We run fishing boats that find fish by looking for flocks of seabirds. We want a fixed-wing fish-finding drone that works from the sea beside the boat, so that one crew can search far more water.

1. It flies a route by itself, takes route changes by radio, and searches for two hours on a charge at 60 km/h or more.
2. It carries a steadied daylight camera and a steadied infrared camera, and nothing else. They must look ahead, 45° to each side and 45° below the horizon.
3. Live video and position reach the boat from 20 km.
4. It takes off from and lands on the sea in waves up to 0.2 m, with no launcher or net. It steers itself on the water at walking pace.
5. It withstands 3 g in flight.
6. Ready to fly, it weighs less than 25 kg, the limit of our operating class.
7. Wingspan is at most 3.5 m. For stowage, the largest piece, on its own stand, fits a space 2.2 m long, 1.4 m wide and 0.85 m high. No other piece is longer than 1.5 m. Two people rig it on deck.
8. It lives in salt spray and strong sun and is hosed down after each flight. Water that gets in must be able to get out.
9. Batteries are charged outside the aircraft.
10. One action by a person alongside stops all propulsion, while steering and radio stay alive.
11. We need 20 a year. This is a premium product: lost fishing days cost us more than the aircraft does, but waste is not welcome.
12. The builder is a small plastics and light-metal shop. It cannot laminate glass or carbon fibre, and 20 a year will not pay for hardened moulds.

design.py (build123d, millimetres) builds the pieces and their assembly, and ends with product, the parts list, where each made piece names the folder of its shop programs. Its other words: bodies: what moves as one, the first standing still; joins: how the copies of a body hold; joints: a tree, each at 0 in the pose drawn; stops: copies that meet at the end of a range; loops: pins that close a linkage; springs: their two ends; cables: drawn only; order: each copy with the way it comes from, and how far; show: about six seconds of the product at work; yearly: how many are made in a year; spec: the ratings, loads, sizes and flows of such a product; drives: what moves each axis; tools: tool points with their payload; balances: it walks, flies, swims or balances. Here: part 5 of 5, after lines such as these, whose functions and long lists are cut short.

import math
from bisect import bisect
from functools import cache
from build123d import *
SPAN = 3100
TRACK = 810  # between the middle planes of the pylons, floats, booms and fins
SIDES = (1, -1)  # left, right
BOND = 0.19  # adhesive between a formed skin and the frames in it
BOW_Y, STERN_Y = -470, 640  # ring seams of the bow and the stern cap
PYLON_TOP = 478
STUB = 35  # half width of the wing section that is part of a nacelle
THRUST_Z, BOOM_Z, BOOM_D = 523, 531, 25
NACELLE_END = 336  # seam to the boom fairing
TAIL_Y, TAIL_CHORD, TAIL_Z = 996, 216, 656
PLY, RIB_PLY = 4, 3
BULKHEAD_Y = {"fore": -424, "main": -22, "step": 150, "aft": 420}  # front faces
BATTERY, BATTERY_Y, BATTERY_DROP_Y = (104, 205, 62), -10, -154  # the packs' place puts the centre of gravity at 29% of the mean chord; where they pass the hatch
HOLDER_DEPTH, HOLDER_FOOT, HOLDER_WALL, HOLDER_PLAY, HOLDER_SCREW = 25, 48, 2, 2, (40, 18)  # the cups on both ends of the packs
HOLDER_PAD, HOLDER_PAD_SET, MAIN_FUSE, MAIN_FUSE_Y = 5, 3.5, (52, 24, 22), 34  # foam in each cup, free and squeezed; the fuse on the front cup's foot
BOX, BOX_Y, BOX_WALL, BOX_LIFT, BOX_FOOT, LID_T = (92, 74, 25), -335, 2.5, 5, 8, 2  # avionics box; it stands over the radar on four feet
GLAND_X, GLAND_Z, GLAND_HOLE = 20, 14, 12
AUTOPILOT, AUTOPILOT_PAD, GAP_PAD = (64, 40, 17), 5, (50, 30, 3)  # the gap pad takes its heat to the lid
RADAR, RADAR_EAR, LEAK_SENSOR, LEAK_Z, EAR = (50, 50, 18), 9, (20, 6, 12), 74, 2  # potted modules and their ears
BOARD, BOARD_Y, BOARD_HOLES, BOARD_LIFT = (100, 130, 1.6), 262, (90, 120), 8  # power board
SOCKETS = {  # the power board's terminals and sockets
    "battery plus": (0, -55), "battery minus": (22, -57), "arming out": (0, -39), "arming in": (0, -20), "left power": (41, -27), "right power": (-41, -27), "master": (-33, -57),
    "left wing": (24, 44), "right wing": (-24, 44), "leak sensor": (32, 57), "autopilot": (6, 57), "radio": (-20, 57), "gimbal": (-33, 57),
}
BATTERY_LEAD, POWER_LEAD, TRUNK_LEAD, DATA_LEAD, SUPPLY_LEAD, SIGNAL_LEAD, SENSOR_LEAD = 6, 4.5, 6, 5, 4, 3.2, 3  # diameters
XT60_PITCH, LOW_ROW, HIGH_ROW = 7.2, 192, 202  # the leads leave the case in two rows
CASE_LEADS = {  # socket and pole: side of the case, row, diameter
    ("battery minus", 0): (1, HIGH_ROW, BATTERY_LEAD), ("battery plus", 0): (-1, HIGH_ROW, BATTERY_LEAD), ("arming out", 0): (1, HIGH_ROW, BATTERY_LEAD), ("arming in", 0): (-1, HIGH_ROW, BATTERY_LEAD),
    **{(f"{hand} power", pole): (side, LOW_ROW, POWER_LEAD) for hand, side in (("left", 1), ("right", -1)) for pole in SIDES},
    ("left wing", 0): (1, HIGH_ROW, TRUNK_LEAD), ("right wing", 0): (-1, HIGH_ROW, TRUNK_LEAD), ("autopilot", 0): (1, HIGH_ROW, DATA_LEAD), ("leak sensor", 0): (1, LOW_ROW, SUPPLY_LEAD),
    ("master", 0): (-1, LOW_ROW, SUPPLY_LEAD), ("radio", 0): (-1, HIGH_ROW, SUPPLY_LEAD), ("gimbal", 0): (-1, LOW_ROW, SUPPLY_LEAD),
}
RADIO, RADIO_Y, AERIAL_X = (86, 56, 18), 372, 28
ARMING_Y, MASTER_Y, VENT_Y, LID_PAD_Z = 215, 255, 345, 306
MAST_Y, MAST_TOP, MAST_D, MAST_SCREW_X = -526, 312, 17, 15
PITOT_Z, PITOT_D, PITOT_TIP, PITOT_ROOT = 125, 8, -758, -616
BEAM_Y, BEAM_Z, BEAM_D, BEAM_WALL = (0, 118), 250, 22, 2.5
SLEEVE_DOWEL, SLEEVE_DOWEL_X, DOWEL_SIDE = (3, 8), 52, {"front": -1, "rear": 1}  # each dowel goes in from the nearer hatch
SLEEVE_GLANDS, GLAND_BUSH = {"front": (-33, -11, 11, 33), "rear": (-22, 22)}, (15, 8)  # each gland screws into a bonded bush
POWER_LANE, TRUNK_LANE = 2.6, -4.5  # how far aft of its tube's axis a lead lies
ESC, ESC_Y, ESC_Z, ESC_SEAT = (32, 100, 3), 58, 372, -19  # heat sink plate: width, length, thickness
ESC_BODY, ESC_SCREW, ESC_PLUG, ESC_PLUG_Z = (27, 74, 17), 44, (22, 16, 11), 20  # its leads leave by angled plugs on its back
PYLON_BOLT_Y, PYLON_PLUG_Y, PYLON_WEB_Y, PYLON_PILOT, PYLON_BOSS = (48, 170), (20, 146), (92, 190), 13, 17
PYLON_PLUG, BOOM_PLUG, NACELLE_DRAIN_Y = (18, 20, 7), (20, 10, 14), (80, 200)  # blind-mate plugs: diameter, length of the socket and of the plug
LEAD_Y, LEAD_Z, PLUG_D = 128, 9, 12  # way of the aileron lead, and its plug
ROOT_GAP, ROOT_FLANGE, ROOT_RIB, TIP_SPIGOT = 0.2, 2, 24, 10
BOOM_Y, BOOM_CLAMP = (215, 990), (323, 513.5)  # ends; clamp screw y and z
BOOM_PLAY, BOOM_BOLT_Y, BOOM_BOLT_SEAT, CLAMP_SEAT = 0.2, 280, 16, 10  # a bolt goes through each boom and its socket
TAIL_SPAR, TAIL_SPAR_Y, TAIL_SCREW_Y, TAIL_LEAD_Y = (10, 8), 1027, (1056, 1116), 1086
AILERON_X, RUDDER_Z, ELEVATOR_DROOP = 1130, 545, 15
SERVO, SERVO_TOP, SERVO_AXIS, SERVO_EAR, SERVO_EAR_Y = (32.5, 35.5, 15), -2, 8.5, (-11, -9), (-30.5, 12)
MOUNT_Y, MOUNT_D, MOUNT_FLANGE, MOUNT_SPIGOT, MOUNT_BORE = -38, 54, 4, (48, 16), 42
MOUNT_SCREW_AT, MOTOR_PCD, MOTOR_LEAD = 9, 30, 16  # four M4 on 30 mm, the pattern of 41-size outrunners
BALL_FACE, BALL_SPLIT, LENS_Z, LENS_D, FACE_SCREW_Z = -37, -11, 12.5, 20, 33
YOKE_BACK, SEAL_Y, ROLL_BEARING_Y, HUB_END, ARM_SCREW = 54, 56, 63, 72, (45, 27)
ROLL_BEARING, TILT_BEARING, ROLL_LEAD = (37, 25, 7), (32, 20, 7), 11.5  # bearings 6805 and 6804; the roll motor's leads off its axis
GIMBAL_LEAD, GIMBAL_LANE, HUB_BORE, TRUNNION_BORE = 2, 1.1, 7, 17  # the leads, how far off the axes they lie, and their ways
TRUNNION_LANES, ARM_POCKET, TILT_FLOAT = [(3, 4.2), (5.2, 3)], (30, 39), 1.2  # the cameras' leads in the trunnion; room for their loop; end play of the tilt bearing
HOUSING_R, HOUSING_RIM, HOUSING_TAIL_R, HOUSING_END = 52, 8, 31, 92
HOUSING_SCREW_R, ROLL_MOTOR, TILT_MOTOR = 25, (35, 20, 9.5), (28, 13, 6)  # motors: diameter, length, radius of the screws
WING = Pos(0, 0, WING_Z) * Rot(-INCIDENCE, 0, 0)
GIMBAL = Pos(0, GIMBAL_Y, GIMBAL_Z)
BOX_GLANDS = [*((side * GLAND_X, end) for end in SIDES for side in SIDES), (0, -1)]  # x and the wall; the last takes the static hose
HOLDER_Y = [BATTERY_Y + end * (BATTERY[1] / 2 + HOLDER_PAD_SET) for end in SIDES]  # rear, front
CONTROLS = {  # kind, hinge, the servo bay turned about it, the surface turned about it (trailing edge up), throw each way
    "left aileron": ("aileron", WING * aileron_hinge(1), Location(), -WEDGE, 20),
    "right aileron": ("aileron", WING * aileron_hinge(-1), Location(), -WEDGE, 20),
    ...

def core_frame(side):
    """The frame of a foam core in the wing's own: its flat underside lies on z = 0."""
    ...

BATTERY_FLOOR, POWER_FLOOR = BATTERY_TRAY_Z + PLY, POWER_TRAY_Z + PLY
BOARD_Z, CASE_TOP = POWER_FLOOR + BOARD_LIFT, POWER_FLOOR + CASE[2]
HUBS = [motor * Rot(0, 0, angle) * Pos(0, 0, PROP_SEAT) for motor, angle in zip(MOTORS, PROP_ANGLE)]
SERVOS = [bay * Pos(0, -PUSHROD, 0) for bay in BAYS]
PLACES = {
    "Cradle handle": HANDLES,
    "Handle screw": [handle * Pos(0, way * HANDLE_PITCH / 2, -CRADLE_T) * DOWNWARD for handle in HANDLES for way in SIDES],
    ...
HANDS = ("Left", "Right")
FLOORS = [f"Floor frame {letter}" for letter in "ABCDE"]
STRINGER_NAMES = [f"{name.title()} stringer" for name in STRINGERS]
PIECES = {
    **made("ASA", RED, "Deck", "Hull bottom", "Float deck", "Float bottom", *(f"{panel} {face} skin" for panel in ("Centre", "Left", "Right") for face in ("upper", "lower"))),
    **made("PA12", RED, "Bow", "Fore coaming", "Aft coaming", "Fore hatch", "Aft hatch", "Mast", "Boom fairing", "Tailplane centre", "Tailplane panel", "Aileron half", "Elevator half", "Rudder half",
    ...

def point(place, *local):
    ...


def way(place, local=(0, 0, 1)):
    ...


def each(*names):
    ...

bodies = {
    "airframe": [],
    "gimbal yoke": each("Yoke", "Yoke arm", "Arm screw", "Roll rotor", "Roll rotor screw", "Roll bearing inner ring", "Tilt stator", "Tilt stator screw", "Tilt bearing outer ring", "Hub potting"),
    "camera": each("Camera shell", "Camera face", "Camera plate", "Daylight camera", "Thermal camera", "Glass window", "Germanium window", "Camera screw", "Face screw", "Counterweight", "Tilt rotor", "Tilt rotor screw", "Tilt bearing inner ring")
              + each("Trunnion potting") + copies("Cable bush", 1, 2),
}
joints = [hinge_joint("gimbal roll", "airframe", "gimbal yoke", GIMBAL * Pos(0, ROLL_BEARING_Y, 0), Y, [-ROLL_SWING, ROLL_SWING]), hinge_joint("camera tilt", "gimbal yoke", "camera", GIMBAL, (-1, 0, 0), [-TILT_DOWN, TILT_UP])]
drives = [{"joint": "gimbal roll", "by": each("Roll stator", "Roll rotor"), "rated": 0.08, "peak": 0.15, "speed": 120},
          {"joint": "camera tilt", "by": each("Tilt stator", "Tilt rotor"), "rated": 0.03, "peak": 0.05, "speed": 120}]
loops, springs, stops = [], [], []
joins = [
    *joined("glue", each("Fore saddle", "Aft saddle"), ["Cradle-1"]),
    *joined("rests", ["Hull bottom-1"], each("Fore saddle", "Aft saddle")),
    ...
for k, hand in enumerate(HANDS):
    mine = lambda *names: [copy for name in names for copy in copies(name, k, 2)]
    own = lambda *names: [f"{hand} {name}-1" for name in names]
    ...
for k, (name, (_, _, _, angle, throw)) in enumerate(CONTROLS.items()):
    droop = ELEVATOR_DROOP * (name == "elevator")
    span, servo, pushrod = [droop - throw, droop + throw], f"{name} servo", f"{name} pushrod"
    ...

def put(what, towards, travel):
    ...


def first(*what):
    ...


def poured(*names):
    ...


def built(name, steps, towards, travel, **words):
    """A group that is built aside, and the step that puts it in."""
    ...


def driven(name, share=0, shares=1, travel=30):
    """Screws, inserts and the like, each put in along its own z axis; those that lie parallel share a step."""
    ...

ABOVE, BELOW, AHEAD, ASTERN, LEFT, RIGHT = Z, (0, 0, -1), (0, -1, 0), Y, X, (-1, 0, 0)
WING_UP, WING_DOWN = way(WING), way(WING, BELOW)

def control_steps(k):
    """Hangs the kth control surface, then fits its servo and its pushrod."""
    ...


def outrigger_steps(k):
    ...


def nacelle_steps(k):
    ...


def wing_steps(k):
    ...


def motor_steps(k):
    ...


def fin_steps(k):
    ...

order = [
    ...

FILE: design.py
    *built("frames", [
        first("Battery tray-1"), put("Main bulkhead-1", ASTERN, 200), *driven("Battery tray insert"), put(each("Tray doubler"), BELOW, 20), *driven("Tee nut"), put("Radar altimeter-1", ABOVE, 30), *driven("Radar screw"),
        put("Leak sensor-1", ASTERN, 20), put(each(*FLOORS), BELOW, 40), put("Fore bulkhead-1", AHEAD, 20),
        *built("rear holder", [first("Battery holder-1"), put("Holder pad-1", AHEAD, 40)], ABOVE, 40), *driven("Holder washer"), *driven("Holder screw"),
        *built("beam box", [first("Beam web-1"), put(each("Front gland sleeve", "Rear gland sleeve"), RIGHT, 20), put("Beam web-2", RIGHT, 20), *driven("Gland bush"), *driven("Sleeve gland")], ASTERN, 20),
        put("Step bulkhead-1", ASTERN, 30), put("Power tray-1", ASTERN, 20), *driven("Power tray insert"), put("Aft bulkhead-1", ASTERN, 20), put(each(*STRINGER_NAMES), BELOW, 50),
        *built("power case", [first("Power case-1"), *driven("Board insert", travel=70), put(each("Left cable seal", "Right cable seal"), ABOVE, 40)], ABOVE, 20),
        put("Radio-1", ABOVE, 20), *driven("Radio screw")], ABOVE, 100),
    *built("bow", [
        first("Bow-1"), put("Pitot tube-1", AHEAD, 40), put("Gimbal cowl-1", AHEAD, 100),
        *built("mast", [first("Mast-1"), put("Antenna seal-1", ABOVE, 10), put("Satellite antenna-1", ABOVE, 20), *driven("Antenna screw", travel=15)], ABOVE, 40),
        *built("gimbal", [
            first("Bearing carrier-1"), *driven("Gimbal insert"), put("Roll seal-1", AHEAD, 20), put(each("Roll bearing outer ring", "Roll bearing inner ring"), ASTERN, 40), put("Yoke-1", AHEAD, 30),
            *built("roll motor", [first("Roll plate-1"), *driven("Cable bush", 0, 2), put(each("Roll stator", "Roll rotor"), AHEAD, 10), *driven("Roll stator screw")], ASTERN, 40), *driven("Roll rotor screw"),
            *built("camera", [
                first("Camera shell-1"), put(each("Tilt stator", "Tilt rotor"), LEFT, 20), *driven("Tilt rotor screw", travel=70), put("Counterweight-1", AHEAD, 60),
                *built("sensors", [first("Camera plate-1"), *driven("Cable bush", 1, 2), put(each("Daylight camera", "Thermal camera"), AHEAD, 10), *driven("Camera screw")], AHEAD, 20),
                *built("face", [first("Camera face-1"), put(each("Glass window", "Germanium window"), AHEAD, 10)], AHEAD, 40), *driven("Face screw"), poured("Trunnion potting")], RIGHT, 90),
            *driven("Tilt stator screw"), put(each("Tilt bearing outer ring", "Tilt bearing inner ring"), RIGHT, 20), put("Yoke arm-1", RIGHT, 30), *driven("Arm screw"),
            poured("Hub potting"),  # through the roll motor's hollow shaft, once all leads are laid
            put("Gimbal gasket-1", ASTERN, 10)], AHEAD, 150),
        *driven("Gimbal screw", travel=70), put(each("Gimbal controller", "Airspeed sensor"), ASTERN, 30), *driven("Bow unit screw")], ABOVE, 100),
    put("Stern cap-1", ABOVE, 80), put("Deck-1", ABOVE, 320), put("Drain socket-1", ASTERN, 20), put("Drain plug-1", ASTERN, 20),
    put(each("Cross tube"), LEFT, 600), *({"put": [dowel], "path": [[0, end * 70, 0], [0, 0, 100]]} for dowel, end in zip(each("Sleeve dowel"), DOWEL_SIDE.values())),
    put(each("Fore coaming", "Aft coaming"), ABOVE, 90), *driven("Hatch insert", travel=70), *outrigger_steps(0), *outrigger_steps(1),
    *built("centre wing", [
        first("Centre core-1"), put(each("Centre spar", "Centre rear spar"), way(WING * core_frame(0)), 50), put("Centre lower skin-1", WING_DOWN, 50), put("Centre upper skin-1", WING_UP, 60),
        *nacelle_steps(0), *nacelle_steps(1)], ABOVE, 50),
    *driven("Wing bolt", travel=100),
    *built("tail", [
        first("Tail spar-1"), put("Tailplane centre-1", LEFT, 480), put("Tailplane panel-1", LEFT, 380), put("Tailplane panel-2", RIGHT, 380), *driven("Tail insert"), *control_steps(2),
        *fin_steps(0), *fin_steps(1)], ASTERN, 150),
    *driven("Boom washer"), *driven("Boom bolt", travel=60), *driven("Clamp washer"), *driven("Clamp screw", travel=50), *motor_steps(0), *motor_steps(1),
    *built("avionics", [
        first("Avionics box-1"), *driven("Cable gland"), *({"put": [nut], "path": [[0, -end * 10, 0], [0, 0, 40]]} for nut, (_, end) in zip(each("Gland nut"), BOX_GLANDS)),
        put("Autopilot pad-1", ABOVE, 40), put("Autopilot-1", ABOVE, 40), put("Gap pad-1", ABOVE, 20), put("Avionics gasket-1", ABOVE, 10), put("Avionics lid-1", ABOVE, 10), *driven("Lid screw")], ABOVE, 0)[:1],
    {"put": ["@avionics"], "path": [[0, 0, 50], [0, 120, 0], [0, 0, 170]]}, *driven("Box screw", travel=220),
    put("Power board-1", ABOVE, 180), *driven("Board screw", travel=180),
    *({"put": [name], "path": [[0, 0, 15], [0, 10, 0], [0, 0, 110]]} for name in each("Case gasket", "Case lid")), *driven("Case screw", travel=120), put(each("Aerial"), ABOVE, 160),
    *({"put": [battery], "path": [[0, BATTERY_DROP_Y - BATTERY_Y, 0], [0, 0, 220]]} for battery in each("Battery")),
    {"group": "front holder", "steps": [first("Battery holder-2"), put("Holder pad-2", ASTERN, 40), put("Main fuse-1", ABOVE, 20)]},
    {"put": ["@front holder"], "path": [[0, -HOLDER_DEPTH - 10, 0], [0, 0, 220]]}, *driven("Holder wing screw", travel=220), {"put": each("Battery strap"), "in_place": "threaded"},
    put(each("Fore hatch gasket", "Aft hatch gasket"), ABOVE, 80), put("Fore hatch-1", ABOVE, 70),
    *built("aft hatch", [first("Aft hatch-1"), put(each("Arming socket", "Master socket", "Vent"), ABOVE, 40), put(each("Arming socket nut", "Master socket nut", "Vent nut"), BELOW, 50)], ABOVE, 70), *driven("Hatch screw", travel=70),
    *wing_steps(0), *wing_steps(1), *driven("Wing washer"), *driven("Wing screw", travel=40),
    put(each("Left collet", "Right collet"), AHEAD, 30), put(each("Drive washer"), AHEAD, 40), put(each("Left propeller", "Right propeller"), AHEAD, 40), put(each("Left spinner", "Right spinner"), AHEAD, 20),
]


# ================================================================ the product: cables
def cable(d, finish, *way_points):
    """A cable along straight runs, each corner rounded to over three diameters; a body's name hands the following points to that body."""
    body, points = "airframe", []
    for stop in way_points:
        if isinstance(stop, str):
            body = stop
        else:
            points.append((body, Vector(*stop)))
    runs = [(b - a).normalized() for (_, a), (_, b) in zip(points, points[1:])]
    through = []
    for (body, corner), before, after in zip(points, runs[:1] + runs, runs + runs[-1:]):
        back = 3.1 * d * math.tan(math.radians(before.get_angle(after)) / 2)
        through += [[body, list(corner - before * back), list(before)], [body, list(corner + after * back), list(after)]] if back > 0.2 else [[body, list(corner), list(after)]]
    return {"d": d, "finish": finish, "through": through}


def from_board(name, reach, pole=0):
    """Up from a socket of the power board, and out through the seal in its case to reach from the middle plane."""
    (x, y), (side, row, _) = SOCKETS[name], CASE_LEADS[name, pole]
    y += BOARD_Y + pole * XT60_PITCH / 2
    return [(x, y, BOARD_Z + BOARD[2]), (x, y, row), (side * reach, y, row)]


def on_side(side, *points):
    """Points measured outboard from a pylon's middle plane."""
    return [(side * (TRACK / 2 + x), y, z) for x, y, z in points]


def in_gimbal(*points):
    return [point(GIMBAL, *p) for p in points]


def through_tube(name, gland, lane, end_lane):
    """Through a gland and along its cross tube, to rise in the pylon on the gland's side."""
    y = BEAM_Y[list(SLEEVE_GLANDS).index(name)]
    return [(gland, y + lane, BEAM_Z), *on_side(math.copysign(1, gland), (-7, y + end_lane, BEAM_Z), (-7, y + end_lane, BEAM_Z + 34 - end_lane))]


def to_boom(side, way):
    """From the signal plug to the boom's socket, on one side of the wing bolt."""
    y = PYLON_PLUG_Y[1] + 2
    return on_side(side, (3 * way, y, PYLON_TOP + PYLON_PLUG[2]), (3 * way, y, 494), (11 * way, y, BOOM_Z), (11 * way, 182, BOOM_Z), (5 * way, 196, BOOM_Z), (5 * way, BOOM_Y[0] - BOOM_PLUG[1], BOOM_Z))


def down_the_boom(side, way):
    """From the boom's plug, under its cross bolt."""
    return on_side(side, (3 * way, BOOM_Y[0] + BOOM_PLUG[2], BOOM_Z - 6), (3 * way, BOOM_BOLT_Y + 20, BOOM_Z - 6), (3 * way, NACELLE_END, BOOM_Z))


def servo_entry(k):
    return [point(SERVOS[k], -5, SERVO_AXIS - SERVO[1] - reach, 3) for reach in (14, 0)]


PLUS, MINUS, SIGNAL = "red rubber", "black rubber", "grey rubber"
PACK_END, PACK_LOOP, GLAND_LEVEL = BATTERY_Y - BATTERY[1] / 2, HOLDER_Y[1] - MAIN_FUSE_Y, BATTERY_FLOOR + BOX_LIFT + GLAND_Z
UNIT_BACK, UNIT_MIDDLE, UNIT_TOP = BOW_Y - BOND + 16, BOW_Y + 8, 153
ESC_BACK, ESC_LEADS, KEY_FOOT = ESC_SEAT + ESC_BODY[2] + ESC_PLUG[2] / 2, ESC_PLUG_Z + ESC_PLUG[1] / 2, LID_PAD_Z - 26
RADIO_SIDE, RADIO_LEVEL, SOCKET_FOOT = -RADIO[0] / 2, POWER_FLOOR + 10, PYLON_TOP - PYLON_PLUG[1]

# Supply rails:
#   44.4 V, 90 A at the motors' peak: two 6S packs in series, with the 125 A main fuse in their link; 8 AWG leads to the board, through the arming key (the stop
#       circuit: pulling it cuts both motors and leaves the controls live), then a 50 A fuse and a shunt for each speed controller, 12 AWG through the front cross tube.
#   44.4 V, 3 A: through a 10 A fuse and the master key to four step-down converters, each behind a 2 A fuse. With both keys out, all is off.
#   7.4 V, 2 x 5 A: aileron and rudder of one side each; the elevator is fed from both through diodes. Each servo takes 1.6 A at stall, and has a 2.5 A fuse.
#   12 V, 5 A: radio 0.7 A, fused; gimbal controller 2 A, fused, with a three-phase lead and an encoder lead to each gimbal motor, and a lead to each camera.
#   5 V, 3 A: autopilot, and through its CAN lead the airspeed sensor, satellite receiver and radar altimeter; leak sensor, fused.
# The autopilot's 16-core cable brings seven pulse signals to the board, and takes back both motor currents, the pack voltage and the leak signal.
# The radio has a serial lead from the autopilot and an Ethernet lead from the video encoder.
# A trunk cable to each pylon carries its side's throttle and servo leads. Motor and servo leads part at blind-mate plugs on top of each pylon, at each wing root and at each boom.
cables = [
    cable(BATTERY_LEAD, PLUS, *from_board("battery plus", 84), (-90, 150, 195), (-90, PACK_LOOP, 195), (-22, PACK_LOOP, 195), (-22, PACK_END, 195)),
    cable(BATTERY_LEAD, MINUS, *from_board("battery minus", 84), (90, 150, 195), (90, PACK_LOOP, 185), (22, PACK_LOOP, 145), (22, PACK_END, 145)),
    *(cable(BATTERY_LEAD, finish, (x, PACK_END, z), (x, PACK_LOOP, z), (x, PACK_LOOP, BATTERY_FLOOR + 3 + MAIN_FUSE[2])) for finish, x, z in ((MINUS, 8, 195), (PLUS, -8, 145))),
    *(cable(BATTERY_LEAD, PLUS, *from_board(name, 84), (side * 84, BOARD_Y + SOCKETS[name][1], 246), (side * 4, ARMING_Y, 246), (side * 4, ARMING_Y, KEY_FOOT))  # long enough for the hatch to lift off
      for name, side in (("arming out", 1), ("arming in", -1))),
    cable(SUPPLY_LEAD, PLUS, *from_board("master", 98), (-98, 205, 226), (-92, 262, 246), (0, MASTER_Y, 246), (0, MASTER_Y, KEY_FOOT)),
    cable(DATA_LEAD, SIGNAL, *from_board("autopilot", 92), (97, 280, 176), (96, 130, 176), (92, 60, 135), (90, -100, 135), (80, -268, GLAND_LEVEL), (GLAND_X, -260, GLAND_LEVEL), (GLAND_X, BOX_Y + AUTOPILOT[1] / 2, GLAND_LEVEL)),
    cable(DATA_LEAD, SIGNAL, (-GLAND_X, BOX_Y + AUTOPILOT[1] / 2, GLAND_LEVEL), (-GLAND_X, -260, GLAND_LEVEL), (-80, -268, GLAND_LEVEL), (-85, -100, 135), (-85, 60, 135), (-85, 130, 169), (-85, 200, 169),
          (-80, RADIO_Y + 12, RADIO_LEVEL), (RADIO_SIDE, RADIO_Y + 12, RADIO_LEVEL)),
    cable(DATA_LEAD, "blue rubber", (-40, UNIT_BACK, 149), (-40, -430, 149), (-66, -330, 152), (-93, -100, 135), (-93, 60, 135), (-93, 130, 169), (-93, 200, 169),
          (-88, RADIO_Y + 21, RADIO_LEVEL), (RADIO_SIDE, RADIO_Y + 21, RADIO_LEVEL)),  # video
    cable(SUPPLY_LEAD, PLUS, *from_board("radio", 72), (-72, RADIO_Y - 16, RADIO_LEVEL), (RADIO_SIDE, RADIO_Y - 16, RADIO_LEVEL)),
    cable(SUPPLY_LEAD, PLUS, *from_board("gimbal", 98), (-98, 270, 178), (-98, 130, 178), (-100, 60, 143), (-100, -100, 143), (-74, -330, 152), (-50, -430, 149), (-50, UNIT_BACK, 149)),
    *(cable(DATA_LEAD, SIGNAL, (side * GLAND_X, BOX_Y - AUTOPILOT[1] / 2, GLAND_LEVEL), (side * GLAND_X, -402, GLAND_LEVEL), (side * 27, -432, z), (side * 27, UNIT_BACK, z)) for side, z in ((1, 134), (-1, 149))),
    cable(SENSOR_LEAD, SIGNAL, (38, UNIT_MIDDLE, UNIT_TOP), (38, UNIT_MIDDLE, 166), (6, -458, 232), (3, -485, 236), (0, -500, 243.5), (0, MAST_Y, 243.5), (0, MAST_Y, MAST_TOP)),
    cable(SENSOR_LEAD, "clear", (0, PITOT_ROOT, PITOT_Z), (0, -570, PITOT_Z), (21, -490, 187), (22, UNIT_MIDDLE, 190), (23, UNIT_MIDDLE, UNIT_TOP)),  # twin hose, total and static pressure
    cable(SUPPLY_LEAD, "clear", (19, UNIT_MIDDLE, 148), (0, UNIT_MIDDLE, 148), (0, -402, GLAND_LEVEL), (0, BOX_Y - AUTOPILOT[1] / 2, GLAND_LEVEL)),  # static pressure, on to the autopilot's barometer
    cable(SENSOR_LEAD, SIGNAL, (10, BOX_Y - RADAR[1] / 2, 85), (10, BOX_Y - 66, 85), (10, BOX_Y - 66, 146), (36, -440, 146), (36, UNIT_BACK, 146)),
    cable(SUPPLY_LEAD, SIGNAL, *from_board("leak sensor", 76), (86, 280, 169), (86, 130, 169), (70, 20, 110), (66, 1, 84), (34, 1, LEAK_Z + 3), (0, 1, LEAK_Z + 3), (0, BULKHEAD_Y["main"] + PLY + LEAK_SENSOR[1], LEAK_Z + 3)),
    *(cable(GIMBAL_LEAD, finish, (-23 + 1.2 * up, UNIT_MIDDLE, UNIT_TOP), (-13 + 1.2 * up, UNIT_MIDDLE, 200), *in_gimbal((1.2 * up - 4, 120, ROLL_LEAD), (1.2 * up, 106, ROLL_LEAD), (1.2 * up, HOUSING_END, ROLL_LEAD)))
      for up, finish in zip(SIDES, (MINUS, SIGNAL))),
    *(cable(GIMBAL_LEAD, finish, (-28.5 - 1.2 * up, UNIT_MIDDLE, UNIT_TOP), (-22, UNIT_MIDDLE + 3, 191 + 1.2 * up), *in_gimbal((GIMBAL_LANE, 115, GIMBAL_LANE * up), (GIMBAL_LANE, HOUSING_END, GIMBAL_LANE * up)),
            "gimbal yoke", *in_gimbal((GIMBAL_LANE, HUB_END - 2, GIMBAL_LANE * up), (GIMBAL_LANE, 49, GIMBAL_LANE * up), (30.5, 49, GIMBAL_LANE * up), (33, 22, GIMBAL_LANE * up), (33, TILT_MOTOR[0] / 2, GIMBAL_LANE * up))) for up, finish in zip(SIDES, (MINUS, SIGNAL))),
    *(cable(GIMBAL_LEAD, SIGNAL, (-37 - 3 * up, UNIT_MIDDLE, UNIT_TOP), (-25, UNIT_MIDDLE + 3, 196 + 2 * up), *in_gimbal((-GIMBAL_LANE, 115, GIMBAL_LANE * up), (-GIMBAL_LANE, HOUSING_END, GIMBAL_LANE * up)),
            "gimbal yoke", *in_gimbal((-GIMBAL_LANE, HUB_END - 2, GIMBAL_LANE * up), (-GIMBAL_LANE, 49, GIMBAL_LANE * up), (-33.8, 49, GIMBAL_LANE * up), (x, 13, GIMBAL_LANE * up), (x, 6, -12), (x, -7, -12)),
            "camera", *in_gimbal((x, -14, 0), (x, -8, 10), (x, *lane), (-12, *lane), (0, 12, -up), (0, 12, (LENS_Z + 1.5) * up), (0, BALL_SPLIT, (LENS_Z + 1.5) * up)))  # three quarters of a turn in the arm take up the tilt
      for up, x, lane in zip(SIDES, (-33, -35.2), TRUNNION_LANES)),
    cable(SIGNAL_LEAD, SIGNAL, *to_boom(-1, 1)),
    cable(SIGNAL_LEAD, SIGNAL, *down_the_boom(-1, 1), *on_side(-1, (3, 1004, BOOM_Z), (3, 1008, 583), (2, 1035, 596), (2, 1035, 616), (2, TAIL_LEAD_Y, 633), (2, TAIL_LEAD_Y, TAIL_Z)),
          point(SERVOS[2], SERVO_TOP - SERVO[0], -4, 2.3)),
]
for k, (hand, side) in enumerate(zip(("left", "right"), SIDES)):
    plug_y, plug_z = point(WING, 0, LEAD_Y, LEAD_Z)[1:]
    trunk, motor_y, signal_y = side * SLEEVE_GLANDS["rear"][-1], *PYLON_PLUG_Y
    cables += [
        *(cable(POWER_LEAD, finish, *from_board(f"{hand} power", 72, pole), (side * 72, BOARD_Y + SOCKETS[f"{hand} power"][1] + pole * XT60_PITCH / 2 - 8, 223), (side * (42 - 4 * pole), 170, 231), (side * gland, 95, 232),
                (side * gland, 60, BEAM_Z), *through_tube("front", side * gland, -pole * POWER_LANE, -pole * POWER_LANE), *on_side(side, (ESC_BACK, ESC_Y - 5 * pole, 318), (ESC_BACK, ESC_Y - 5 * pole, ESC_Z - ESC_LEADS)))
          for pole, finish, gland in zip(SIDES, (MINUS, PLUS), SLEEVE_GLANDS["front"][2:])),
        cable(7, MINUS, *on_side(side, (ESC_BACK, ESC_Y, ESC_Z + ESC_LEADS), (ESC_BACK, ESC_Y, 414), (0, motor_y, 444), (0, motor_y, SOCKET_FOOT))),
        cable(7, MINUS, *on_side(side, (0, motor_y, PYLON_TOP + PYLON_PLUG[2]), (0, motor_y, THRUST_Z - MOTOR_LEAD), (0, MOUNT_Y - MOUNT_FLANGE, THRUST_Z - MOTOR_LEAD))),
        cable(TRUNK_LEAD, SIGNAL, *from_board(f"{hand} wing", 78), (side * 74, 275, 235), (trunk, 200, 235), (trunk, 172, BEAM_Z), *through_tube("rear", trunk, TRUNK_LANE, 0),
              *on_side(side, (0, signal_y + 2, 430), (0, signal_y + 2, SOCKET_FOOT))),
        cable(SIGNAL_LEAD, SIGNAL, *on_side(side, (0, signal_y - 5, SOCKET_FOOT), (0, signal_y - 5, 442), (ESC_BACK, 105, ESC_Z + ESC_PLUG_Z), (ESC_BACK, ESC_Y + ESC_PLUG[0] / 2, ESC_Z + ESC_PLUG_Z))),  # throttle
        cable(SIGNAL_LEAD, SIGNAL, *on_side(side, (0, signal_y - 4, PYLON_TOP + PYLON_PLUG[2]), (0, signal_y - 4, 492), (0, plug_y, 510), (0, plug_y, plug_z), (STUB - 14, plug_y, plug_z))),
        cable(SIGNAL_LEAD, SIGNAL, point(PLACES["Wing plug"][k], 0, 0, ROOT_RIB), point(WING, side * 1060, LEAD_Y, LEAD_Z), point(SERVOS[k], SERVO_TOP - SERVO[0] * (1 - k), -21.5, 6)),
        cable(SIGNAL_LEAD, SIGNAL, *to_boom(side, -1)),
        cable(SIGNAL_LEAD, SIGNAL, *down_the_boom(side, -1), *on_side(side, (-3, 1002, BOOM_Z)), *servo_entry(3 + k)),
    ]

product = {
    "name": "HAMADORI 3000 flying-boat drone",
    "yearly": 20,
    "pieces": PIECES,
    "bodies": bodies,
    "joins": joins,
    "joints": joints,
    "stops": stops,
    "loops": loops,
    "springs": springs,
    "drives": drives,
    "tools": [{"on": "Camera face-1", "at": point(GIMBAL, 0, BALL_FACE, 0), "payload_kg": 0}],
    "balances": True,
    "cables": cables,
    "order": order,
    "show": [
        {"move": {"left aileron": 20, "right aileron": -20, "elevator": ELEVATOR_DROOP + 25, "left rudder": 25, "right rudder": -25}, "seconds": 1},
        {"move": {"left aileron": -20, "right aileron": 20, "elevator": ELEVATOR_DROOP - 25, "left rudder": -25, "right rudder": 25}, "seconds": 1},
        {"move": {"left propeller": 1080, "right propeller": 1080, "left aileron": 0, "right aileron": 0, "elevator": ELEVATOR_DROOP, "left rudder": 0, "right rudder": 0, "camera tilt": -45}, "seconds": 1.5, "steady": True},
        {"move": {"left propeller": 2160, "right propeller": 2160, "gimbal roll": 60, "camera tilt": -80}, "seconds": 1.2, "steady": True},
        {"move": {"left propeller": 3240, "right propeller": 3240, "gimbal roll": -60, "camera tilt": -30}, "seconds": 1.3, "steady": True},
    ],
    # The watts are those of take-off; the two hours are flown at about 490 W.
    "spec": {"grams": 19500, "size": [SPAN, 1970, None], "volts": 44.4, "watts": 3100, "run_hours": 2,
             "loads": [*({"on": f"{hand} propeller-1", "newtons": 65, "way": list(AHEAD), "at": point(hub)} for hand, hub in zip(HANDS, HUBS)),  # static thrust
                       *({"joint": name, "newton_metres": 2} for name in CONTROLS)]},  # a stalled servo
}
